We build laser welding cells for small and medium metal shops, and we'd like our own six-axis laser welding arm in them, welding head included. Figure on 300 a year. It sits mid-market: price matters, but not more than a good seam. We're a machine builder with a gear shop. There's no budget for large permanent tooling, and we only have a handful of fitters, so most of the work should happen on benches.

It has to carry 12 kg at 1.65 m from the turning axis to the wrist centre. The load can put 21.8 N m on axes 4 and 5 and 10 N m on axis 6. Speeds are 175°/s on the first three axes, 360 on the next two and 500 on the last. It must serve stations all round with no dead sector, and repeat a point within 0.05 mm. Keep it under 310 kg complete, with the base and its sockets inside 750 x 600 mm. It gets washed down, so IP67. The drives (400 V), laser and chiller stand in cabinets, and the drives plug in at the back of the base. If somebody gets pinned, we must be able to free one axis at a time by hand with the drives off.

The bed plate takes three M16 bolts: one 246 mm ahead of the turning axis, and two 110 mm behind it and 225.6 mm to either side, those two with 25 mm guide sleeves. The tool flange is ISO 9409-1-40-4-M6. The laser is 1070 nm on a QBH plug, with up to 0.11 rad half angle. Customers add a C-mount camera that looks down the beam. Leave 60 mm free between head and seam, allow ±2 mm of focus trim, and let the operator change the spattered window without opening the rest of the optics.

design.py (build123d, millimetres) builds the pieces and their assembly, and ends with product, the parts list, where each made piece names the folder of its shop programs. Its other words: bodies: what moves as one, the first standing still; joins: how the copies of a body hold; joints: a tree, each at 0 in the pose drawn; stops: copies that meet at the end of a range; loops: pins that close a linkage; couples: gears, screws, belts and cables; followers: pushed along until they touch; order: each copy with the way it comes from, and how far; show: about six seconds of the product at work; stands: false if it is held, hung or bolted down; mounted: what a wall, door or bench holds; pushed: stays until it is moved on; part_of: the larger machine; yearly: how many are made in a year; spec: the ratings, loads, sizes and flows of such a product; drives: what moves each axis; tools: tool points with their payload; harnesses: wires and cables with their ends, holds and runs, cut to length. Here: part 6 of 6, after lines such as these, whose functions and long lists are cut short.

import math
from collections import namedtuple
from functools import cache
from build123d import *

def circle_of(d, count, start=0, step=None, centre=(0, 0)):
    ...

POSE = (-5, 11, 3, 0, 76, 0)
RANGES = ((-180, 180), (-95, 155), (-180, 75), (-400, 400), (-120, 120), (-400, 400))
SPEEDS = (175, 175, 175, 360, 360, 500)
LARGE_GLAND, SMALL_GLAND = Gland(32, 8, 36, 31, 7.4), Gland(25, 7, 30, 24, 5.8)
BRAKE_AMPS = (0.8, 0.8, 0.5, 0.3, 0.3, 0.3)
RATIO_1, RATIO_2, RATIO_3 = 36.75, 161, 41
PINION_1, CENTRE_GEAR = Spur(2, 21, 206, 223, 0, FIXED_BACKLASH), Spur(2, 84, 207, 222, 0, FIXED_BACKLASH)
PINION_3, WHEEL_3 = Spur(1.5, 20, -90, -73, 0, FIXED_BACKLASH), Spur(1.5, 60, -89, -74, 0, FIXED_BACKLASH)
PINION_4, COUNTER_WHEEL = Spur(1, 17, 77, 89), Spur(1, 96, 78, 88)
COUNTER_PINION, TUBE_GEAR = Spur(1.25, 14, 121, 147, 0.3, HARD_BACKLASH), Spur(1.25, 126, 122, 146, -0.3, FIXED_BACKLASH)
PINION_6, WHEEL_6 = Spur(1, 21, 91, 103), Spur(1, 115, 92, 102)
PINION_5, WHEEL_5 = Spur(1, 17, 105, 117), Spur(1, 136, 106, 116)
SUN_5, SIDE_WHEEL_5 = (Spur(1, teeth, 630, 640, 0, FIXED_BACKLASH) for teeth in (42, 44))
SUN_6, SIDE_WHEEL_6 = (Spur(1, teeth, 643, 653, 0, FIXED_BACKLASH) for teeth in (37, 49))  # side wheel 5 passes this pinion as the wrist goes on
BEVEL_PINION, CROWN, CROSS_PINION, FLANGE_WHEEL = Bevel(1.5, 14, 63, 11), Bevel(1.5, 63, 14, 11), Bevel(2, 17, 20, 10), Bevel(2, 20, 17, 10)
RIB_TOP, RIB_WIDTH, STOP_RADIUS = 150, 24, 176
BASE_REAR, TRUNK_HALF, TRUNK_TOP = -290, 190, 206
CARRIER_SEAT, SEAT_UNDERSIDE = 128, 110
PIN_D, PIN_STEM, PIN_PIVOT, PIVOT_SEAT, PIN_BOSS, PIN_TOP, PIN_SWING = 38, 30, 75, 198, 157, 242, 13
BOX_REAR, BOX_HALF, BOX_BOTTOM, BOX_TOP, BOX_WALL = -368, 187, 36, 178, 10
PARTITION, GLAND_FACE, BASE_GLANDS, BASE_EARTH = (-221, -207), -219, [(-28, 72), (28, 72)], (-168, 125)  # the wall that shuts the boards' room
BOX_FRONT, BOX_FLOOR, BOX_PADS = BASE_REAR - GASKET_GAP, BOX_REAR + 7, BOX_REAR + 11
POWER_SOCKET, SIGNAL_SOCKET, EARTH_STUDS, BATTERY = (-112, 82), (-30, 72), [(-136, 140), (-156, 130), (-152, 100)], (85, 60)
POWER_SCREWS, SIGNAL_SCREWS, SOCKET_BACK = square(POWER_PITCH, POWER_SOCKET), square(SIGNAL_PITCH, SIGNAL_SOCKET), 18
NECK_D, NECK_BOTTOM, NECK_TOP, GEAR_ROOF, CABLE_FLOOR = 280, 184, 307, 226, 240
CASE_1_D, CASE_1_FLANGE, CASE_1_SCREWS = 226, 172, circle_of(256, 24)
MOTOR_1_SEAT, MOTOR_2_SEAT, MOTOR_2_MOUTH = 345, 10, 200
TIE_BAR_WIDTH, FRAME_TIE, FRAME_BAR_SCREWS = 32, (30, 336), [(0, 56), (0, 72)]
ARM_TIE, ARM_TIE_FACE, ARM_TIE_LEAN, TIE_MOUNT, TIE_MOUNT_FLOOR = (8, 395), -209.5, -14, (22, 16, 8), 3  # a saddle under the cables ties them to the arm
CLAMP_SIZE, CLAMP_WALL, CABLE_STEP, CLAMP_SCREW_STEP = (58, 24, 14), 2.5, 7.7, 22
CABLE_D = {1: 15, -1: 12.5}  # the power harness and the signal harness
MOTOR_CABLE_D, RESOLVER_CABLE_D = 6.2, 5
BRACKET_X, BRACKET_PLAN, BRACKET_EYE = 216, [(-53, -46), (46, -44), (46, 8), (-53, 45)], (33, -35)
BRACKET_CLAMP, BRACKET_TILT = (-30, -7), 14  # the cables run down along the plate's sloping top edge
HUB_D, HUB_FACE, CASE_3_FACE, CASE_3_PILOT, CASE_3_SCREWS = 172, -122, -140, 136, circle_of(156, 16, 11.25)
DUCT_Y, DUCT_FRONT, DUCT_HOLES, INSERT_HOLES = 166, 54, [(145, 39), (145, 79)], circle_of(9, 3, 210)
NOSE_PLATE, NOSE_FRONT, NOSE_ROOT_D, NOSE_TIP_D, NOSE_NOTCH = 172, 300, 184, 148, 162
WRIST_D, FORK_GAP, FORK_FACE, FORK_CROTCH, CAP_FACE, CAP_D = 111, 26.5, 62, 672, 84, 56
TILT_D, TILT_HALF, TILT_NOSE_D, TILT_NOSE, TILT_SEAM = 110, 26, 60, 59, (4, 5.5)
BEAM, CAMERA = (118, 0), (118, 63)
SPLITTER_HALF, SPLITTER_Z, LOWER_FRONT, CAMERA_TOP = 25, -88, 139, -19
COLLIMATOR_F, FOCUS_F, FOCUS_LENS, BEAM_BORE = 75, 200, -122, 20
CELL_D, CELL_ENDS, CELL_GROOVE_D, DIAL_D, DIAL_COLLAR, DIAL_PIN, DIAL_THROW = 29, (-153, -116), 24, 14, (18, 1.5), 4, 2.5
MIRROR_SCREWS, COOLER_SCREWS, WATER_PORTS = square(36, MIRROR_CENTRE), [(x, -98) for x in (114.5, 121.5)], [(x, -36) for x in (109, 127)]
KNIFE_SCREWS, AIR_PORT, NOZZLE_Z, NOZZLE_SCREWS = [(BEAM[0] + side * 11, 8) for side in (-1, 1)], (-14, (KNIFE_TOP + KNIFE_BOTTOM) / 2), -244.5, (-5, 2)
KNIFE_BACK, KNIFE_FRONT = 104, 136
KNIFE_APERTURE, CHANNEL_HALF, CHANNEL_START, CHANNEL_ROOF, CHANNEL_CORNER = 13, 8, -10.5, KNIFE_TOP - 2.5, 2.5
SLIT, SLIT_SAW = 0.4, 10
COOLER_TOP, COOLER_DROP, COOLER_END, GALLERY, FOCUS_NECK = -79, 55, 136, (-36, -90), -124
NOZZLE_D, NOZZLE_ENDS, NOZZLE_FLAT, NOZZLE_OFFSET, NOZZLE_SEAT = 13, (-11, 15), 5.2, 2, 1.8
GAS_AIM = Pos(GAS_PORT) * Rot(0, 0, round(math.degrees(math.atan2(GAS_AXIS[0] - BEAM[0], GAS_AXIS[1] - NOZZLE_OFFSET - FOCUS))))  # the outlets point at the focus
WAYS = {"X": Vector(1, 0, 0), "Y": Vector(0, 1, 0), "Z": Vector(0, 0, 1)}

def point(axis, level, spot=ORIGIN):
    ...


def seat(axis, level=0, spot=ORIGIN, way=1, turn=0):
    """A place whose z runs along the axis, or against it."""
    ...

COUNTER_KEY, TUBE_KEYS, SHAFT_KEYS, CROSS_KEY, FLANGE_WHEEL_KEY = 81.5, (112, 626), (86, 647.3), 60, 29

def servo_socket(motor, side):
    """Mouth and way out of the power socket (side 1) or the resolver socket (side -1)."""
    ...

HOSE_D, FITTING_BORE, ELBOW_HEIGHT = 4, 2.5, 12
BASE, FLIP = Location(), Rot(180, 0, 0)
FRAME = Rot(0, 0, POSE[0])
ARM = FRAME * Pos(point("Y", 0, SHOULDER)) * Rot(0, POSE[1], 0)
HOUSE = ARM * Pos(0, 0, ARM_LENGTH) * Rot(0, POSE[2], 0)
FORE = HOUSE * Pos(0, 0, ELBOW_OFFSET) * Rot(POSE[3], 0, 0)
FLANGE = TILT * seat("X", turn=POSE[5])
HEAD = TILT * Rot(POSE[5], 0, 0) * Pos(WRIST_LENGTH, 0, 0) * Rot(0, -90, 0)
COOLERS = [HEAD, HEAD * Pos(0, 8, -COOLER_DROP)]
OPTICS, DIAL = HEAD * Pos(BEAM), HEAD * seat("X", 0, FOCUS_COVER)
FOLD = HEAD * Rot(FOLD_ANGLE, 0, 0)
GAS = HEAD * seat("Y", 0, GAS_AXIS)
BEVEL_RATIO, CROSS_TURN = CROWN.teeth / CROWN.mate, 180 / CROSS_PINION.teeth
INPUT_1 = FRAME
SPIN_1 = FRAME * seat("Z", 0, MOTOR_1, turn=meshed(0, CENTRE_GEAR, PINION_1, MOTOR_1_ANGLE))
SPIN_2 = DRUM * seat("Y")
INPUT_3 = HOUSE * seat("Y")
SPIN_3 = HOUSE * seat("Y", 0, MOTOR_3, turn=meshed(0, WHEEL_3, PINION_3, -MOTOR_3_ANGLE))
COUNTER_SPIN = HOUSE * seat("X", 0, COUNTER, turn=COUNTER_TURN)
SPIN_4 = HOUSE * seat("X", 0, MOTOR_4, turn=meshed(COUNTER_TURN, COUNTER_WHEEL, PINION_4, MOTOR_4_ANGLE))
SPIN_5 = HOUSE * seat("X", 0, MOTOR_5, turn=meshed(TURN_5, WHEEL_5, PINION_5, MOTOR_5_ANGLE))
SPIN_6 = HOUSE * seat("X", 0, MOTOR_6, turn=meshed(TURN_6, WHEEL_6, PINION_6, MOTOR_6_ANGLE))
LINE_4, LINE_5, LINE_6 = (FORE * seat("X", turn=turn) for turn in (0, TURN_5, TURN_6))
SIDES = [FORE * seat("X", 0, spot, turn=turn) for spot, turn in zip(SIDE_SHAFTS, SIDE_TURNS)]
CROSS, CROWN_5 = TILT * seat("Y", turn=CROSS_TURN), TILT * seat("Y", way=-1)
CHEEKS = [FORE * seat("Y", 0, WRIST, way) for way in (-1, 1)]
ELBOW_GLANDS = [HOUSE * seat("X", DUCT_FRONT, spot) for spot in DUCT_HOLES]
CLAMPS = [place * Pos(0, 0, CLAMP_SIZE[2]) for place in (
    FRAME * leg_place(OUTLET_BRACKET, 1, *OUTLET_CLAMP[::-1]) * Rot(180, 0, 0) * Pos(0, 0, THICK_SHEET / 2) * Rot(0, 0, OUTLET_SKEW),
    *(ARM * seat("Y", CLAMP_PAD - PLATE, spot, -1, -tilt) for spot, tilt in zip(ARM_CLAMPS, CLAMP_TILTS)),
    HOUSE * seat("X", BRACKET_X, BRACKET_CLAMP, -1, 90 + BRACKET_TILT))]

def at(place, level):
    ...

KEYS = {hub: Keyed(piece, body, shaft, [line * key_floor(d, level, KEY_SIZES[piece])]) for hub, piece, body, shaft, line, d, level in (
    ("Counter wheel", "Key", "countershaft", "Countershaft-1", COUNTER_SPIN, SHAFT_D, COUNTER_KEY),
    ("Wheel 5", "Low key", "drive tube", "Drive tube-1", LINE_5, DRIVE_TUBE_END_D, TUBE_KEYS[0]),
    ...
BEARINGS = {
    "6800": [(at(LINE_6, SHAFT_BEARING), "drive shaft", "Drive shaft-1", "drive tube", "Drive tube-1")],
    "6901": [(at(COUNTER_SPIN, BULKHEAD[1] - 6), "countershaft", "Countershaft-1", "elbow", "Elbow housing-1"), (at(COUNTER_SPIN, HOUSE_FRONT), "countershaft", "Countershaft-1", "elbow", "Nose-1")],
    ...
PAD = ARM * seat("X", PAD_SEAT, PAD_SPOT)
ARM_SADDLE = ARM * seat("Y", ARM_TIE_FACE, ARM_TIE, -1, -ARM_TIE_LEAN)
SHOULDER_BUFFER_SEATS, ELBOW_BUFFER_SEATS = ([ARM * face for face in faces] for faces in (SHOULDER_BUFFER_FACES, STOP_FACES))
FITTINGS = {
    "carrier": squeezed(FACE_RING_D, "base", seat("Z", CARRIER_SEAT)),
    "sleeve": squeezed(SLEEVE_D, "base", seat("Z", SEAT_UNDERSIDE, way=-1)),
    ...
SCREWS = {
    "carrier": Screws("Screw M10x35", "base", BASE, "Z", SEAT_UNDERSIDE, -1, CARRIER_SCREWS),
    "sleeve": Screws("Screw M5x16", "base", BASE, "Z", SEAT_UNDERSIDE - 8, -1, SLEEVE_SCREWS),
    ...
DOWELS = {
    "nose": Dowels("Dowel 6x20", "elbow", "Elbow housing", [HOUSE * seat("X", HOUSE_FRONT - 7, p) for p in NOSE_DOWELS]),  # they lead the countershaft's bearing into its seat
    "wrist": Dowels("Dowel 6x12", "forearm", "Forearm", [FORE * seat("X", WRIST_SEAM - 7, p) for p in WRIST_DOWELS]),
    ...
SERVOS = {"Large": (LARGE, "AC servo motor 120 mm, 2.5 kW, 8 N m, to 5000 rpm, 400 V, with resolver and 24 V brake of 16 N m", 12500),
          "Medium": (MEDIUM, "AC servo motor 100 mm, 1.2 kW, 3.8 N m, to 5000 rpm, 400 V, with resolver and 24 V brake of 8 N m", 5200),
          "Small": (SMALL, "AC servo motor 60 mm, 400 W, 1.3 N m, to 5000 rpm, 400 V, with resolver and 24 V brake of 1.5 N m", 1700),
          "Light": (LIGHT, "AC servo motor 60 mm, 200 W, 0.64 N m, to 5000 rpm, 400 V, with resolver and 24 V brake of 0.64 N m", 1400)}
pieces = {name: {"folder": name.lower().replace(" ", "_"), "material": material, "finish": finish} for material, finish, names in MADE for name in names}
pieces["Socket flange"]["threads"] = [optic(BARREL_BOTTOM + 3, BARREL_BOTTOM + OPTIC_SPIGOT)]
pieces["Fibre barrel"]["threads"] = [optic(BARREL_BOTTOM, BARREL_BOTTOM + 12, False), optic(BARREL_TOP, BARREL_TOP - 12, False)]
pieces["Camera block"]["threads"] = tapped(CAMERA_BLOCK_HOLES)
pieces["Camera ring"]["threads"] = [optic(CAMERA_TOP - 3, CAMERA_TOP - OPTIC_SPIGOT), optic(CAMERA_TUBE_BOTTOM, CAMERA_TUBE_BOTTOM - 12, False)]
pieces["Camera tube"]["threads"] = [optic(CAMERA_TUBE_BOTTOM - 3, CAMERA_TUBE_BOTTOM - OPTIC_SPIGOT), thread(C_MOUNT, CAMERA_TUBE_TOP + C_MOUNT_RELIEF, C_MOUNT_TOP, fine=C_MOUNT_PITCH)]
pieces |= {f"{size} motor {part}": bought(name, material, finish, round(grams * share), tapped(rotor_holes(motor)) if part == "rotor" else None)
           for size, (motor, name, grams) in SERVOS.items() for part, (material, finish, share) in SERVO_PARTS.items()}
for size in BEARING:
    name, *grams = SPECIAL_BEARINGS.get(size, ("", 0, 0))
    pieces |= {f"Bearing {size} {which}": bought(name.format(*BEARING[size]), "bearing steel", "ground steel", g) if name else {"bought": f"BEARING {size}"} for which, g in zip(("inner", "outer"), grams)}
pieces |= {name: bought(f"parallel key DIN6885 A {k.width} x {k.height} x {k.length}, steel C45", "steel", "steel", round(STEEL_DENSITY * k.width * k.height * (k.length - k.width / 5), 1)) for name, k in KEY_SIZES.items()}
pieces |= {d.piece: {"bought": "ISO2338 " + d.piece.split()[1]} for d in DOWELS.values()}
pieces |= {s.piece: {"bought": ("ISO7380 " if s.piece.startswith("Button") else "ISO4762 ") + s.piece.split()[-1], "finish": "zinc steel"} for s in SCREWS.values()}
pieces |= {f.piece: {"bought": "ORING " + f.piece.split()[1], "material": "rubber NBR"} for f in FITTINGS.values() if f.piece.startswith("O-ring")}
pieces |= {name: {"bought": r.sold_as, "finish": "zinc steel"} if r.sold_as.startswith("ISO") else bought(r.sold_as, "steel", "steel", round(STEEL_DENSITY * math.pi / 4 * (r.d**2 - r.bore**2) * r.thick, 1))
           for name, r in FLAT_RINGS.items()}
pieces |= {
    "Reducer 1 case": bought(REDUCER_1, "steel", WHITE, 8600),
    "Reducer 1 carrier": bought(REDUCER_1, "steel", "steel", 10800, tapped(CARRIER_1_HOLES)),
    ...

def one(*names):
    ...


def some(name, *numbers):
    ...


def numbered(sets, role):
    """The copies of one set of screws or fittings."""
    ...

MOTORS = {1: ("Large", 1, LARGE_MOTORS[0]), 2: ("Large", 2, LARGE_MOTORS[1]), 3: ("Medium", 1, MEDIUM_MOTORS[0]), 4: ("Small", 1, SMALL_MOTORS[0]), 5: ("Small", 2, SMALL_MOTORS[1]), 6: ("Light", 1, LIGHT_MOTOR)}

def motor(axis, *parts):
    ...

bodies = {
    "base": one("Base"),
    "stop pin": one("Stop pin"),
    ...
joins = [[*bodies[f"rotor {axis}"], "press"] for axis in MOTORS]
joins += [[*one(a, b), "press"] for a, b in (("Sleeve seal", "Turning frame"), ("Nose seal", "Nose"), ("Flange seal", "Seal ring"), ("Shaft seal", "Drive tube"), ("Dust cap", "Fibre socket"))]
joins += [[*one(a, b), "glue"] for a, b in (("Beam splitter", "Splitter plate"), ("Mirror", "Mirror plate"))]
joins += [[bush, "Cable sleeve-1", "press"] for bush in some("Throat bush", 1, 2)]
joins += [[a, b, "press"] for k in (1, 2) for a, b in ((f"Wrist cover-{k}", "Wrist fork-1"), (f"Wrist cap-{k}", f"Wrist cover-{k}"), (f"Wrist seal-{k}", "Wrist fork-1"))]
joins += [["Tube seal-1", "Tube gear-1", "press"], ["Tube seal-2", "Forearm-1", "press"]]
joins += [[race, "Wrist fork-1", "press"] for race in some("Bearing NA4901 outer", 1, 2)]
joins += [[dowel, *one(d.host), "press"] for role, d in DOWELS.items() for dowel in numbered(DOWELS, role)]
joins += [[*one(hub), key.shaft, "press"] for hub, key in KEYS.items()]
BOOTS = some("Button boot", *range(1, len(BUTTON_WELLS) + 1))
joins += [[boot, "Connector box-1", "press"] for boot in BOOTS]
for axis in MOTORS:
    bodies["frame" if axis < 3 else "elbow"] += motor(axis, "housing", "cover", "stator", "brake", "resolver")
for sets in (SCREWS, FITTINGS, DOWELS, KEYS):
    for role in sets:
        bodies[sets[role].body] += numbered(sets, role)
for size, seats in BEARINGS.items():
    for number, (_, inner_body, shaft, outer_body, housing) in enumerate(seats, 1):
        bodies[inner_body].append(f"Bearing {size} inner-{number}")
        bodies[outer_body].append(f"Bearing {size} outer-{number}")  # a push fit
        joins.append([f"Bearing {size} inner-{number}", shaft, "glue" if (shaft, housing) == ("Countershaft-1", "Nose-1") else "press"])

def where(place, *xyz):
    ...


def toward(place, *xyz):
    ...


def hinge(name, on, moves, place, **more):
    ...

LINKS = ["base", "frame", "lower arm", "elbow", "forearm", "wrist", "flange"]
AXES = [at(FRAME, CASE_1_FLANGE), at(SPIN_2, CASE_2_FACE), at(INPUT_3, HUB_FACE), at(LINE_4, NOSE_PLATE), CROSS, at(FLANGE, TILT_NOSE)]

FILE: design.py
SPINDLES = [("input 1", "frame", at(INPUT_1, CASE_1_FLANGE)), ("input 3", "elbow", at(INPUT_3, HUB_FACE)), ("rotor 1", "frame", at(SPIN_1, MOTOR_1_SEAT)), ("rotor 2", "frame", SPIN_2), ("rotor 3", "elbow", SPIN_3),
            ("rotor 4", "elbow", SPIN_4), ("rotor 5", "elbow", SPIN_5), ("rotor 6", "elbow", SPIN_6), ("countershaft", "elbow", at(COUNTER_SPIN, COUNTER_KEY)),
            ("drive tube", "forearm", at(LINE_5, NOSE_FRONT)), ("drive shaft", "forearm", at(LINE_6, NOSE_FRONT)),
            ("pinion shaft 5", "forearm", at(SIDES[0], FORK_CROTCH)), ("pinion shaft 6", "forearm", at(SIDES[1], FORK_CROTCH)), ("cross shaft", "wrist", at(CROSS, TILT_HALF))]
# The ranges are the bare robot's. With the wrist bent, the offset head would meet the fork near a half turn of axis 6, and the controller keeps it out of there
joints = [hinge(f"axis {k + 1}", LINKS[k], LINKS[k + 1], AXES[k], range=[end - POSE[k] for end in RANGES[k]]) for k in range(6)]
joints += [hinge(name, on, name, place) for name, on, place in SPINDLES]
joints += [hinge("stop pin", "base", "stop pin", seat("X", STOP_RADIUS, (0, PIN_PIVOT)), range=[-PIN_SWING, PIN_SWING])]
joints += [hinge("focus dial", "flange", "focus dial", at(DIAL, LOWER_FRONT), holds_by=[*numbered(FITTINGS, "dial"), "Focus dial-1"]),
           hinge("lens cell", "flange", "lens cell", at(OPTICS, FOCUS_LENS), type="slide")]
loops = [{"between": ["lens cell", "focus dial"], "type": "slot", "at": where(DIAL, DIAL_THROW, 0, BEAM[0] + CELL_GROOVE_D / 2 + 1), "axis": toward(DIAL), "along": toward(DIAL, 1, 0, 0)}]


def geared(follows, drive, follower, driver, ratio):
    return {"follows": follows, "drive": drive, "ratio": ratio, "between": [c if "-" in c else f"{c}-1" for c in (follower, driver)]}


couples = [
    geared("input 1", "axis 1", "Reducer 1 input", "Reducer 1 carrier", RATIO_1) | {"unit": True},
    geared("rotor 1", "input 1", "Pinion 1", "Centre gear", -CENTRE_GEAR.teeth / PINION_1.teeth),
    geared("rotor 2", "axis 2", "Reducer 2 input", "Reducer 2 output", RATIO_2) | {"unit": True},
    geared("input 3", "axis 3", "Reducer 3 input", "Reducer 3 output", -RATIO_3) | {"unit": True},
    geared("rotor 3", "input 3", "Pinion 3", "Wheel 3", -WHEEL_3.teeth / PINION_3.teeth),
    geared("countershaft", "axis 4", "Countershaft", "Tube gear", -TUBE_GEAR.teeth / COUNTER_PINION.teeth),
    geared("rotor 4", "countershaft", "Pinion 4", "Counter wheel", -COUNTER_WHEEL.teeth / PINION_4.teeth),
    geared("pinion shaft 5", "axis 5", "Pinion shaft-1", "Bevel wheel 5", -BEVEL_RATIO),
    geared("drive tube", "pinion shaft 5", "Centre pinion 5", "Side wheel 5", -SIDE_WHEEL_5.teeth / SUN_5.teeth),
    geared("rotor 5", "drive tube", "Pinion 5", "Wheel 5", -WHEEL_5.teeth / PINION_5.teeth),
    geared("cross shaft", "axis 6", "Cross shaft", "Flange bevel", -FLANGE_WHEEL.teeth / CROSS_PINION.teeth),
    geared("pinion shaft 6", "cross shaft", "Pinion shaft-2", "Bevel wheel 6", BEVEL_RATIO),
    geared("drive shaft", "pinion shaft 6", "Centre pinion 6", "Side wheel 6", -SIDE_WHEEL_6.teeth / SUN_6.teeth),
    geared("rotor 6", "drive shaft", "Pinion 6", "Wheel 6", -WHEEL_6.teeth / PINION_6.teeth),
]
TORQUES = [(900, 2450), (1030, 3000), (370, 1000), (60, 130), (40, 65), (17, 25)]  # rated and peak: the motor through its gearing, or what that bears
drives = [{"joint": f"axis {axis}", "by": motor(axis, "stator", "rotor"), "rated": rated, "peak": peak, "speed": speed, "brake": True} for axis, (rated, peak), speed in zip(MOTORS, TORQUES, SPEEDS)]
drives[4]["with"], drives[5]["with"] = "axis 4", "axis 5"  # the wrist is coupled: motor 5 also turns with axis 4, and motor 6 with axes 4 and 5


# ---- Order of assembly
def put(what, place=None, way="+Z", travel=60):
    names = [what] if isinstance(what, str) else what
    step = {"put": [c if "-" in c or c[0] == "@" else f"{c}-1" for c in names]}
    return step | {"from": toward(place, *(WAYS[way[1]] * int(way[0] + "1"))), "travel": travel} if place else step


def fasten(role, travel=70):
    s = SCREWS[role]
    return put(numbered(SCREWS, role), s.place, ("+" if s.way > 0 else "-") + s.axis, travel)


def fit(role, travel=60, sets=FITTINGS):
    return [put(copy, place, travel=travel) for copy, place in zip(numbered(sets, role), sets[role].places)]


def pin(role):
    return fit(role, 60, DOWELS)


def unit(name, steps, place, way, travel):
    """A group that is built on the bench and then fitted."""
    return [{"group": name, "steps": steps}, put("@" + name, place, way, travel)]


def bearing(size, number, way, travel=60):
    return put([f"Bearing {size} {which}-{number}" for which in ("inner", "outer")], BEARINGS[size][number - 1][0], way + "Z", travel)


def keyed(hub, place, way, travel=60):
    return [*fit(hub, 10, KEYS), put(hub, place, way, travel)]


def drive_unit(axis, travel):
    place, gear = MOTORS[axis][2], bodies[f"rotor {axis}"][1]
    screw = {1: [fasten("pinion 1", 120)], 2: [fasten("input 2", 120)], 3: [fasten("pinion 3", 90)]}.get(axis, [])
    support = {1: [bearing("6907", 1, "+", 100)], 3: [bearing("6805", 4, "+", 70)]}.get(axis, [])
    return [*fit(f"motor {axis}", travel), *unit(f"motor {axis}", [put(gear), *support, put(motor(axis), place, "-Z"), *screw], place, "-Z", travel), fasten(f"motor {axis}", 300)]


def elbow_buffer(number):
    return [put(f"Elbow buffer-{number}", ELBOW_BUFFER_SEATS[number - 1]), *fit(f"buffer spacers {number}"), *fit(f"buffer washers {number}"), fasten(f"buffer {number}")]


def clamp(number, upper):
    step = put(f"Clamp half-{2 * number - 1 + upper}", CLAMPS[number - 1], travel=9)
    return [step, *fit(f"clamp {number}", 9), fasten(f"clamp {number}", 35)] if upper else [step]


turret = [
    put("Turning frame"), put("Sleeve seal", FRAME, "-Z", 80), *fit("case 1"), *fit("oil 1"), *fit("oil 2", 80),
    *unit("reducer 1", [put(one("Reducer 1 case", "Reducer 1 carrier", "Reducer 1 input")), put("Centre gear", FRAME), fasten("centre gear")], FRAME, "-Z", 80),
    fasten("case 1"),
    *unit("base", [put("Base"), put("Stop pin", BASE, "+Z", 110), fasten("stop pin"), *fit("carrier", 90), *fit("drain 1"), fasten("base earth"), fasten("earth strap")], BASE, "-Z", 150),
    fasten("carrier", 160), *fit("sleeve", 120),
    *unit("sleeve", [put("Cable sleeve"), put("Throat bush", BASE), put("Throat bush-2", BASE, "-Z")], BASE, "-Z", 260), fasten("sleeve", 160), put("Frame tie bar", FRAME, "+Z", 110), fasten("frame tie bar"),
]
connector_box = [
    put("Connector box"), *fit("power socket"), *fit("signal socket"),
    put("Power socket", BASE, "-X"), fasten("power socket"), put("Signal socket", BASE, "-X"), fasten("signal socket"), put(BOOTS, BASE, "-X"),
    put(some("Standoff", *range(1, 9)), BASE, "+X", 90), put(one("Measurement board", "Brake board"), BASE, "+X", 90), fasten("boards", 90), put("Battery", BASE, "+X", 90), fasten("battery", 90), fasten("earth", 90),
]

tilt_unit = [
    put("Tilt housing"),
    *unit("flange shaft", [put("Flange shaft"), *fit("flange bevel", 80), *keyed("Flange bevel", FLANGE, "-Z", 80), bearing("7001", 1, "-"), bearing("7905", 1, "-"), *fit("Tool flange", 10, KEYS)], FLANGE, "+Z", 100),
    *fit("seal ring"), *unit("seal ring", [put("Seal ring"), put("Flange seal", FLANGE)], FLANGE, "+Z", 40), fasten("seal ring"),
    put("Tool flange", FLANGE), *fit("flange"), fasten("flange"), *pin("tool"), *fit("oil 6"),
]
trunnion_unit = [
    put("Cross shaft"), *fit("cross pinion"), bearing("30202", 1, "-"), put("Inner spacer", CROSS), *fit("cross bearings"),
    *unit("shimmed trunnion", [put("Trunnion"), *fit("trunnion"), bearing("6810", 2, "-")], CROSS, "+Z", 60), bearing("30202", 2, "+"), *fit("bevel wheel 6"), *fit("Bevel wheel 6", 10, KEYS),
]
wrist_unit = [put("Wrist fork")]
for k in (1, 2):
    wrist_unit += [put(f"Wrist seal-{k}", CHEEKS[k - 1]),
                   *unit(f"pinion shaft {k}", [put(f"Pinion shaft-{k}"), bearing("NA4901", k, "-", 130), put(f"Pinion spacer-{k}", FORE, "-X", 130), put(f"Outer spacer-{k}", FORE, "-X", 130),
                                               *fit(f"bevel pinion {4 + k}"), bearing("6001", k, "-")], FORE, "-X", 130),
                   put(f"Circlip-{k}", FORE, "-X"), *fit(f"side wheel {4 + k}"), *keyed(f"Side wheel {4 + k}", FORE, "-X"), *fit(f"pinion shaft {4 + k}"), fasten(f"pinion shaft {4 + k}")]
wrist_unit += [
    *unit("tilt housing", tilt_unit, FORE, "+X", 130), *unit("trunnion", trunnion_unit, CROSS, "+Z", 80),
    fasten("trunnion"), put("Bevel wheel 6", CROSS), *fit("cross shaft"), fasten("cross shaft"),  # a stud in the shaft's end thread draws the wheel on
    *pin("wheel trunnion"), *unit("wheel trunnion", [put("Wheel trunnion"), *fit("wheel trunnion"), bearing("6810", 1, "-"), *pin("bevel wheel 5")], CROWN_5, "+Z", 70), *fit("bevel wheel 5"), put("Bevel wheel 5", CROWN_5), fasten("bevel wheel"),
    *fit("wrist covers"), *(put(f"Wrist {piece}-{k}", CHEEKS[k - 1]) for piece in ("cover", "cap") for k in (1, 2)),
]
# All of the forearm's gears are meshed in the open; the motors' pinions follow one by one, once the elbow housing is on
forearm_unit = [
    put("Forearm"), *fit("oil 5"), put("Tube seal-2", FORE, "+X"), *fit("tube flange"), put("Roll tube", FORE, "-X"), fasten("tube flange", 180), *pin("wrist"),
    *unit("nose", [put("Nose"), bearing("6901", 2, "-"), bearing("6816", 1, "-"), bearing("6816", 2, "+"), put("Nose seal", FORE, "+X"), *fit("oil 4", 150)], FORE, "-X", 180),
    *fit("tube gear"), *unit("tube gear", [put("Tube gear"), put("Tube seal", FORE, "+X")], FORE, "-X", 60), fasten("tube gear"),
    *unit("drive tube", [put("Drive tube"), put("Shaft seal", FORE, "-X"), bearing("6805", 3, "+"), *fit("centre pinion 5"), *keyed("Centre pinion 5", FORE, "+X")], FORE, "+X", 570),
    bearing("6805", 2, "-"), *fit("retainers"), fasten("retainers"), *fit("wheel 5"), *keyed("Wheel 5", FORE, "-X"), *fit("wheel 6"), bearing("6805", 1, "-"),
    *unit("drive shaft", [put("Drive shaft"), bearing("6800", 1, "+"), *fit("centre pinion 6"), *keyed("Centre pinion 6", FORE, "+X")], FORE, "+X", 610), *keyed("Wheel 6", FORE, "-X"),
    *unit("countershaft", [put("Countershaft"), *keyed("Counter wheel", HOUSE, "-X"), *fit("countershaft"), bearing("6901", 1, "-")], HOUSE, "-X", 100),
]
upper_arm = [
    put("Elbow housing"), *pin("nose"), *fit("oil 3", 20), fasten("blanking"),
    *(step for k, (stud, nut) in enumerate(zip(numbered(SCREWS, "dress pack"), numbered(FITTINGS, "lock nuts")), 1) for step in unit(f"stud {k}", [put(stud), put(nut, HOUSE, "-Z")], HOUSE, "+Z", 30)),
    *unit("forearm", forearm_unit, HOUSE, "+X", 100), fasten("nose", 160), *drive_unit(4, 240), *drive_unit(5, 240), *drive_unit(6, 240),
    *fit("case 3"), *unit("reducer 3", [put(one("Reducer 3 case", "Reducer 3 output", "Reducer 3 input")), put("Wheel 3", INPUT_3), fasten("wheel 3")], HOUSE, "-Y", 80), fasten("case 3"), *drive_unit(3, 260),
    *unit("wrist", wrist_unit, FORE, "+X", 50), fasten("wrist"),
]
focus_unit = [
    put("Focus block"), *unit("lens cell", [put("Lens cell"), *fit("focus"), put("Focusing lens", HEAD), *fit("lens ring")], HEAD, "+Z", 60),
    *unit("focus dial", [put("Focus dial"), *pin("dial")], DIAL, "+Z", 30), *fit("dial"), put("Focus cover", DIAL), fasten("focus cover"),
]
head_unit = [
    put("Splitter block"), *pin("collimator"), *pin("focus"), put("Collimator block", HEAD), fasten("collimator"), *fit("collimator"), put("Collimating lens", HEAD), put("Socket flange", HEAD), fasten("socket flange"),
    put("Hose mount", HEAD, "-Y"), fasten("hose mount"), *unit("focus block", focus_unit, HEAD, "-Z", 30), fasten("focus"),
    put("Window block", HEAD, "-Z"), put("Head foot", HEAD, "-Z"), fasten("head foot"),
    *unit("drawer", [put("Window drawer"), *fit("window"), put("Window", HEAD), *fit("window ring"), *fit("drawer")], HEAD, "+X", 50), fasten("drawer"),
    put("Air knife", HEAD, "-Z"), fasten("air knife"), put("Air fitting", HEAD, "-X"), *unit("gas nozzle", [put("Gas nozzle"), put("Air fitting-2", HEAD, "+Y")], HEAD, "+X", 30), fasten("gas nozzle"),
    *unit("splitter", [put("Splitter plate"), put("Beam splitter", FOLD, "-Z")], HEAD, "-Y", 50), fasten("splitter plate"),
    *(step for k in (1, 2) for step in (*unit(f"cooler {k}", [put(f"Cooler-{k}"), put(some("Water fitting", 2 * k - 1, 2 * k), HEAD), put(f"Water plug-{k}", HEAD, "+X")], HEAD, "-Y", 30), fasten(f"cooler {k}"))),
    put("Camera elbow", HEAD, "+Y"), fasten("camera elbow"), *fit("mirror", 30), *unit("mirror", [put("Mirror plate"), put("Mirror", FOLD), fasten("mirror jacks")], FOLD, "-Z", 30), fasten("mirror plate"),
    put("Camera block", HEAD), fasten("camera block"), fasten("camera blank"),
    *(put(name, HEAD) for name in ("Camera ring", "Camera tube", "Camera cap", "Fibre barrel", "Fibre socket", "Dust cap")), put(some("Set screw", 1, 2, 3, 4), HEAD, "+X"),
]
order = [
    *turret, *drive_unit(1, 160),
    *fit("case 2"), put(one("Reducer 2 case", "Reducer 2 output"), FRAME, "-Y", 80), fasten("case 2"), *drive_unit(2, 200),
    *unit("lower arm", [put("Lower arm"), *(put(f"Shoulder buffer-{k}", place) for k, place in enumerate(SHOULDER_BUFFER_SEATS, 1)), fasten("arm earth"), fasten("arm boss"),
                        put("Tie mount", ARM_SADDLE), fasten("tie mount")], ARM, "-Y", 80), fasten("output 2", 100),
    put("Shoulder damper", PAD, travel=20), *fit("pad spacer", 20), *fit("pad washer", 20), fasten("pad", 30),
    *unit("elbow stop", [put("Elbow stop"), *elbow_buffer(1), *elbow_buffer(2)], ARM, "+Y", 60), fasten("elbow stop"),
    *unit("upper arm", upper_arm, ARM, "+Y", 60), fasten("output 3"),
    put("Outlet bracket", FRAME, "-Y"), fasten("outlet"), put(some("Clamp plate", 1, 2), ARM, "-Y"), fasten("clamp plates"), *clamp(1, 0), *clamp(2, 0), *clamp(3, 0),
    put("Cable bracket", HOUSE, "+X", 30), fasten("cable bracket", 30), *clamp(4, 0),
    put("Box gasket", BASE, "-X"), put(one("Power gland", "Signal gland"), BASE, "-X", 12), put(one("Elbow power gland", "Elbow signal gland"), HOUSE, "+X", 12),
    *fit("box"), *unit("connector box", connector_box, BASE, "-X", 60),
    *clamp(1, 1), *clamp(2, 1), *clamp(3, 1), *clamp(4, 1), *fit("nuts 1", 8.5), *fit("nuts 4", 8.5), fasten("box"), put("Hood", BASE), fasten("hood"),
    put("Bottom plate", BASE, "-Z"), fasten("bottom plate"), put(some("Floor bolt", 1, 2, 3), BASE, "+Z", 140),
    put("Cover gasket", HOUSE, "-X"), *fit("cover"), put("Rear cover", HOUSE, "-X"), fasten("cover"),
    put("Head adapter", HEAD, "-Z"), fasten("tool"), *pin("head bracket"), put("Head bracket", HEAD, "-Z"), fasten("head bracket"),
    *pin("head spacer"), put("Head spacer", HEAD, "+X"), *pin("head"), *unit("welding head", head_unit, HEAD, "+X", 40), fasten("head"),
]

# ---- Wiring. The cabinet, with its six drivers, contactors and two-channel stop circuit, stands apart and plugs into the base.
# Power socket, 400 V only: U, V, W, earth and screen of each motor: 5.5 A (axes 1, 2), 3 A (axis 3), 1.2 A (axes 4, 5), 0.7 A (axis 6); harness "Tails", and over three plug pairs "Power".
# Power socket: protective earth to a stud in the connector box, harness "Tails"; from further studs to the base, harness "Earth", and to the lower arm, harness "Power".
# The frame and the upper arm are earthed by their motors' earth cores and screens, through the motors' bare seats.
# Signal socket, extra-low voltage only: +24V, RELEASE and 0V, 3 A, to the brake board, which feeds each brake through its own fuse; harnesses "Link" and "Power".
# At a stop RELEASE drops first, and the drivers hold the arm until the brakes have closed; if the mains fail, they do so from their link capacitors.
# Signal socket: 24 V, 0.3 A, and RS-485 to the measurement board; harness "Link". That board reads the six resolvers, and earths their screens; harness "Signal".
# Battery: 7.2 V, fused on the board, keeps the turn counts; harness "Backup". The phases are fused in the cabinet.
# "Power" and "Signal" are finished and tested on the bench: their housings pass the glands' holes, and the split glands close round them afterwards.
# Each brake's pair lies inside its motor cable's jacket, which ends in the boards' room. The sleeves stop short of glands and plugs, so that every seal closes on one round jacket.
MOTOR_CABLES = {"Large": (1, 6.8, 5.5), "Medium": (0.75, MOTOR_CABLE_D, 3), "Small": (0.75, MOTOR_CABLE_D, 1.2), "Light": (0.75, MOTOR_CABLE_D, 0.7)}  # mm2, diameter, amps
PHASES = {"U": "black", "V": "brown", "W": "grey", "PE": "green-yellow", "SCREEN": "clear"}
RESOLVER_CORES = {"EXCP": "red", "EXCN": "blue", "SIN{}P": "yellow", "SIN{}N": "green", "COS{}P": "pink", "COS{}N": "grey", "SCREEN": "clear"}
EARTH_WIRE, MARKED = "1.5 mm2 green-yellow flex", "by its axis number on a marker sleeve"


def plug(axis, side):
    size, _, place = MOTORS[axis]
    mouth = place * servo_socket(SERVOS[size][0], side)
    kind = (("M12 8", "M17 7"), ("Micro-Fit 2x4", "Mini-Fit 2x4"))[axis > 3][side > 0]
    end = {"on": motor(axis, "cover")[0], "by": kind, "at": where(mouth), "out": toward(mouth), "row": toward(mouth, 1, 0, 0), "keyed": MARKED}
    return end if axis > 3 else end | {"exit": toward(place)}


def plug_pair(number, side):
    """The plugs at which the arm's cables (side 1) part from the socket's tails (side -1), two motors to a pair."""
    end = {"by": "Mini-Fit 2x5", "at": [BASE_REAR - 8, -100, 62 + 26 * (number - 1)], "out": [0, side, 0], "row": [0, 0, 1], "keyed": MARKED}
    return end | {"mates": f"{'Tails' if side > 0 else 'Power'}.pair {number}", "after": "@connector box"}


def contacts(copy, spots):
    """Where the leads leave the back of a panel socket."""
    pins = {str(k): where(BASE, BOX_REAR + SOCKET_BACK, *spot) for k, spot in enumerate(spots, 1)}
    return {"on": copy, "by": "lead", "at": pins["1"], "out": [1, 0, 0], "pins": pins}


def header(board_copy, reference, **more):
    return {"board": board_copy, "ref": reference, **more}


def earth_ring(role, number):
    """The ring terminal under an earth screw's head."""
    s = SCREWS[role]
    return {"on": numbered(SCREWS, role)[number], "by": "ring M4", "at": where(s.place, *point(s.axis, s.level - s.way, s.spots[number])),
            "out": toward(s.place, 0, 0, -1), "row": toward(s.place, *WAYS[s.axis] * s.way)}


def hold(place, at, along, **how):
    return {**how, "at": where(place, *at), "along": toward(place, *Vector(along).normalized())}


def arm_holds(side):
    """Side 1 is the power harness's, side -1 the signal harness's."""
    gland = ("Elbow power gland-1", "Elbow signal gland-1")[side < 0]
    return {f"clamp {k}": hold(place, (side * CABLE_STEP, 0, 0), (0, 1, 0), by=f"Clamp half-{2 * k}") for k, place in enumerate(CLAMPS, 1)} | {
        "box": hold(BASE, (GLAND_FACE - 20, *BASE_GLANDS[side < 0]), (1, 0, 0), by=("Power gland-1", "Signal gland-1")[side < 0]),
        "bar": hold(FRAME, (side * TIE_BAR_WIDTH / 4, FRAME_TIE[0] - 8, FRAME_TIE[1]), (0, 0, 1), tie="Frame tie bar-1"),
        "arm tie": hold(ARM_SADDLE, (side * CABLE_STEP, 0, TIE_MOUNT[2] + CABLE_D[side] / 2 + 0.5), (0, 1, 0), tie="Tie mount-1"),
        "elbow": hold(HOUSE, (BRACKET_X - 26, 23 - 2 * side, BRACKET_CLAMP[1] - 13 - side * CABLE_STEP), (-0.5, 1, -0.2)),
        "sleeve end": hold(ELBOW_GLANDS[side < 0], (0, -5, 55), (0, 0.35, -1)),
        **{f"entry {axis}": hold(ELBOW_GLANDS[side < 0], (*spot, 8), (0, 0, -1), by=gland) for axis, spot in zip((4, 6, 5), INSERT_HOLES)},
    }


def arm_runs(side):
    """Where two free lengths stand, they are the power harness's and the signal harness's."""
    x, k = side * CABLE_STEP, side < 0
    # The clamps stand 365 apart at most over axis 2 and 392 over axis 3; the rest of each loop is slack, which bows it away from the arm
    ways = [
        ["clamp 1", (406, 403)[k], *(where(FRAME, u + x, v, z) for u, v, z in ((66, -206, 316), (120, -238, 346), (158, -262, 396), (172, -264, 460))), "clamp 2"],
        ["clamp 2", (251, 247)[k], where(ARM, 18 + x, -226, 300), "arm tie", (172, 183)[k], where(ARM, x - 22, -228, 505), "clamp 3"],
        ["clamp 3", (480, 492)[k], *(where(HOUSE, u + x * share, v, z - x * (1 - share)) for u, v, z, share in ((35, -258, -60, 0.7), (94, -278, -12, 0.4), (162, -254, 20, 0.2), (203, -186, 30, 0))), "clamp 4", 57, "elbow"],
        ["elbow", (192, 208)[k], where(HOUSE, 150 - x, 112, -14 - x), "sleeve end"],
    ]
    singles = [
        ["bar", (290, 300)[k], where(FRAME, -60 + 2 * x, 60, 440), "motor 1"],
        ["bar", (285, 315)[k], where(FRAME, 5, 95, 425 - 2 * x), "motor 2"],
        ["elbow", (155, 175)[k], "motor 3"],
        ["sleeve end", 48, "entry 4", (176, 190)[k], where(HOUSE, -38, 98 + x, 24), "motor 4"],
        ["sleeve end", (48, 49)[k], "entry 5", (285, 310)[k], where(HOUSE, -4, 122, 56 - side * 12), "motor 5"],
        ["sleeve end", 48, "entry 6", (235, 245)[k], where(HOUSE, -10, 124, 50 - side * 12), "motor 6"],
    ]
    # Axis 1 twists loose cables, which nothing grips from the gland to the tie bar or the first clamp: 180 degrees in 0.8 m, where cables under 7 mm bear 260 a metre
    # Each harness lies on its own side of the base, in a loop too short to reach the stop pin's boss. The signal cables pass under the power cables, and rise behind them
    turns = (([(-152, -46, 68), (-92, -100, 56), (-25, -128, 50), (28, -98, 50), (26, -40, 64)], [(-158, -54, 58), (-104, -122, 38), (-25, -156, 32), (42, -116, 32), (34, -42, 50)]),
             ([(-155, 46, 66), (-92, 118, 48), (0, 156, 42), (78, 108, 40), (62, 28, 42), (6, 4, 66)], [(-160, 54, 56), (-104, 136, 34), (0, 176, 28), (94, 118, 26), (72, 20, 26), (2, 12, 52)]))[k]
    rises = [[where(FRAME, side * 13, y, z) for z in (SEAT_UNDERSIDE, GEAR_ROOF)] for y in (-8, 10)]
    loose = [["box", (780, 880)[k], *map(list, turns[0]), *rises[0], where(FRAME, x - 10, -70, 258), where(FRAME, x - 10, -120, 260), "clamp 1"], ["box", (760, 865)[k], *map(list, turns[1]), *rises[1], "bar"]]
    return [*loose, *singles, *({"via": via, "cover": "sleeve"} for via in ways)]


POWER_POLES = circle_of(32, 18, centre=POWER_SOCKET) + circle_of(21, 12, centre=POWER_SOCKET) + [POWER_SOCKET]  # phases, earths and screens, protective earth
power_wires, tails, motor_cables = [["PE", "earth.1", "arm.1", EARTH_WIRE]], [["PE", f"socket.{len(POWER_POLES)}", "earth.1", EARTH_WIRE]], []
for axis, (size, *_) in MOTORS.items():
    mm2, d, amps = MOTOR_CABLES[size]
    pair, first = f"pair {(axis + 1) // 2}", 5 * (1 - axis % 2)
    leads = [(f"{phase}{axis}", f"{pair}.{first + pole}", f"{mm2} mm2 {colour}", amps * (pole < 4)) for pole, (phase, colour) in enumerate(PHASES.items(), 1)]
    poles = [3 * axis - 2, 3 * axis - 1, 3 * axis, 17 + 2 * axis, 18 + 2 * axis]
    tails += [[net, f"socket.{pole}", pin, f"{core} PTFE 600 V", load] for pole, (net, pin, core, load) in zip(poles, leads)]
    leads += [(net, f"brakes.{axis + 6 * k}", f"0.25 mm2 {colour}", BRAKE_AMPS[axis - 1]) for k, (net, colour) in enumerate(((f"B{axis}", "white"), ("0V", "blue")))]
    before = len(leads) * (axis - 1)
    power_wires += [[net, pin, f"cores.{before + pole}", f"{core} PTFE 600 V", load] for pole, (net, pin, core, load) in enumerate(leads, 1)]
    motor_cables.append({"kind": f"4x{mm2}+2x0.25 screened robot cable, PTFE and PUR, 600 V", "d": d, "from": "cores", "to": f"motor {axis}",
                         "cores": [[net, str(before + pole), str(pole), core, load] for pole, (net, _, core, load) in enumerate(leads, 1)]})
harnesses = [
    {"name": "Power", "after": "Box gasket-1",
     "ends": {**{f"pair {k}": plug_pair(k, 1) for k in (1, 2, 3)}, "brakes": header("Brake board-1", "J2"), "earth": earth_ring("earth", 2), "arm": earth_ring("arm earth", 0),
              "cores": {"by": "strip", "at": [GLAND_FACE - LARGE_GLAND.height - 12, *BASE_GLANDS[0]], "along": [-1, 0, 0]}, **{f"motor {axis}": plug(axis, 1) for axis in MOTORS}},
     "holds": arm_holds(1),
     "runs": [*([f"pair {k}", length, "cores"] for k, length in enumerate((90, 90, 100), 1)), ["brakes", 175, "cores"], ["earth", 240, "cores"], ["cores", 23, "box"], ["clamp 2", 88, "arm"], *arm_runs(1)],
     "wires": power_wires, "cables": motor_cables},
    {"name": "Signal", "after": "Box gasket-1",
     "ends": {**{f"input {axis}": header("Measurement board-1", f"J{axis}", keyed=MARKED) for axis in MOTORS}, **{f"motor {axis}": plug(axis, -1) for axis in MOTORS}},
     "holds": arm_holds(-1),
     "runs": [*([f"input {axis}", length, "box"] for axis, length in zip(MOTORS, (180, 170, 192, 182, 205, 195))), *arm_runs(-1)],
     "cables": [{"kind": "6x0.14 screened robot cable, twisted pairs", "d": 5, "from": f"input {axis}", "to": f"motor {axis}",
                 "cores": [[net.format(axis), str(pole), str(pole), colour, 0.05] for pole, (net, colour) in enumerate(RESOLVER_CORES.items(), 1)]} for axis in MOTORS]},
    {"name": "Tails", "after": "Battery-1",
     "ends": {"socket": contacts("Power socket-1", POWER_POLES), "earth": earth_ring("earth", 0), **{f"pair {k}": plug_pair(k, -1) for k in (1, 2, 3)}},
     "runs": [*(["socket", length, f"pair {k}"] for k, length in enumerate((80, 80, 90), 1)), ["socket", 80, "earth"]], "wires": tails},
    {"name": "Earth", "after": "Box gasket-1", "ends": {"box": earth_ring("earth", 1), "base": earth_ring("base earth", 0)},
     "runs": [["box", 135, "base"]], "wires": [["PE", "box.1", "base.1", EARTH_WIRE]]},
    {"name": "Link", "after": "Battery-1",
     "ends": {"socket": contacts("Signal socket-1", circle_of(11, 7, centre=SIGNAL_SOCKET)), "board": header("Measurement board-1", "J7"), "supply": header("Brake board-1", "J1")},
     "runs": [{"via": ["socket", 100, "board"], "cover": "twisted"}, ["socket", 120, "supply"]],
     "wires": [[net, f"socket.{pole}", f"board.{pole}", f"AWG24 {colour}", 0.3] for pole, (net, colour) in enumerate((("+24V", "red"), ("GND", "black"), ("A", "white"), ("B", "green")), 1)]
     + [[net, f"socket.{4 + pole}", f"supply.{pole}", f"AWG20 {colour}", 3] for pole, (net, colour) in enumerate((("+24V", "red"), ("RELEASE", "orange"), ("0V", "blue")), 1)]},
    {"name": "Backup", "after": "Battery-1",
     "ends": {"cells": {"on": "Battery-1", "by": "lead", "at": [BOX_PADS + 22, BATTERY[0] + 20, BATTERY[1]], "out": [1, 0, 0], "row": [0, 1, 0], "pitch": 3}, "board": {"board": "Measurement board-1", "ref": "J8"}},
     "runs": [["cells", 65, "board"]],
     "wires": [["BAT", "cells.1", "board.1", "AWG24 red", 0.1], ["GND", "cells.2", "board.2", "AWG24 black", 0.1]]},
]


def stance(swing, shoulder, elbow, roll=0, lean=0, twist=0):
    angles = (swing, shoulder, elbow, roll, 90 - shoulder - elbow + lean, twist)
    return {f"axis {k + 1}": angle - POSE[k] for k, angle in enumerate(angles)}


# The fibre and the hoses for water, air and argon come with the cell, and their valves stand in its cabinets
flows = [{"of": "water", "bar": 4, "bore": 2, **{end: where(cooler, x, y - 14, COOLER_TOP + ELBOW_HEIGHT) for end, (x, y) in zip(("in", "out"), WATER_PORTS)}} for cooler in COOLERS]
flows.append({"of": "air", "bar": 6, "in": where(HEAD, KNIFE_BACK - 10, *AIR_PORT), "out": where(HEAD, BEAM[0], CHANNEL_START - 0.5, AIR_PORT[1]), "bore": SLIT})
flows.append({"of": "argon", "bar": 1, "in": where(GAS * GAS_AIM, 0, 0, NOZZLE_ENDS[1] + 10), "out": where(GAS * GAS_AIM, 0, 3.5, 0), "bore": 2})
loads = [{"joint": f"axis {axis}", "newton_metres": torque} for axis, torque in ((4, 21.8), (5, 21.8), (6, 10))]  # the wrist's rating at 12 kg
product = {
    "name": "Six-axis laser welding robot",
    "yearly": 300,
    "pieces": pieces,
    "bodies": bodies,
    "joins": joins,
    "joints": joints,
    "loops": loops,
    "couples": couples,
    "followers": [{"joint": "stop pin", "between": ["Stop pin-1", "Turning frame-1"], "pushed": True}],
    "stops": [{"joint": "stop pin", "at": side * PIN_SWING, "between": ["Stop pin-1", "Base-1"]} for side in (-1, 1)],
    "drives": drives,
    "tools": [{"on": "Tool flange-1", "at": where(HEAD), "payload_kg": 12}],
    "harnesses": harnesses,
    "order": order,
    "show": [
        {"move": stance(-35, 38, 12, twist=-35), "seconds": 1.2},
        {"move": stance(-10, 26, 29, twist=-10), "seconds": 1.2, "steady": True},
        {"move": stance(20, 29, 25, twist=20), "seconds": 1.4, "steady": True},
        {"move": stance(55, -15, -10, lean=-160), "seconds": 1.3},
        {"move": stance(80, 25, 15, roll=-40, twist=-60), "seconds": 1.2},
        {"move": stance(70, 25, 15, roll=40, twist=60), "seconds": 1.4},
        {"move": stance(*POSE[:3]), "seconds": 1.3},
    ],
    "stands": False,
    "mounted": ["Base-1"],
    "part_of": "laser welding cell",  # the floor bolts go into its bed plate
    "spec": {"grams": 275000, "ip": 67, "volts": 400, "flows": flows, "loads": loads, "mates": [["Tool flange-1", "PCD 40"]]},
}
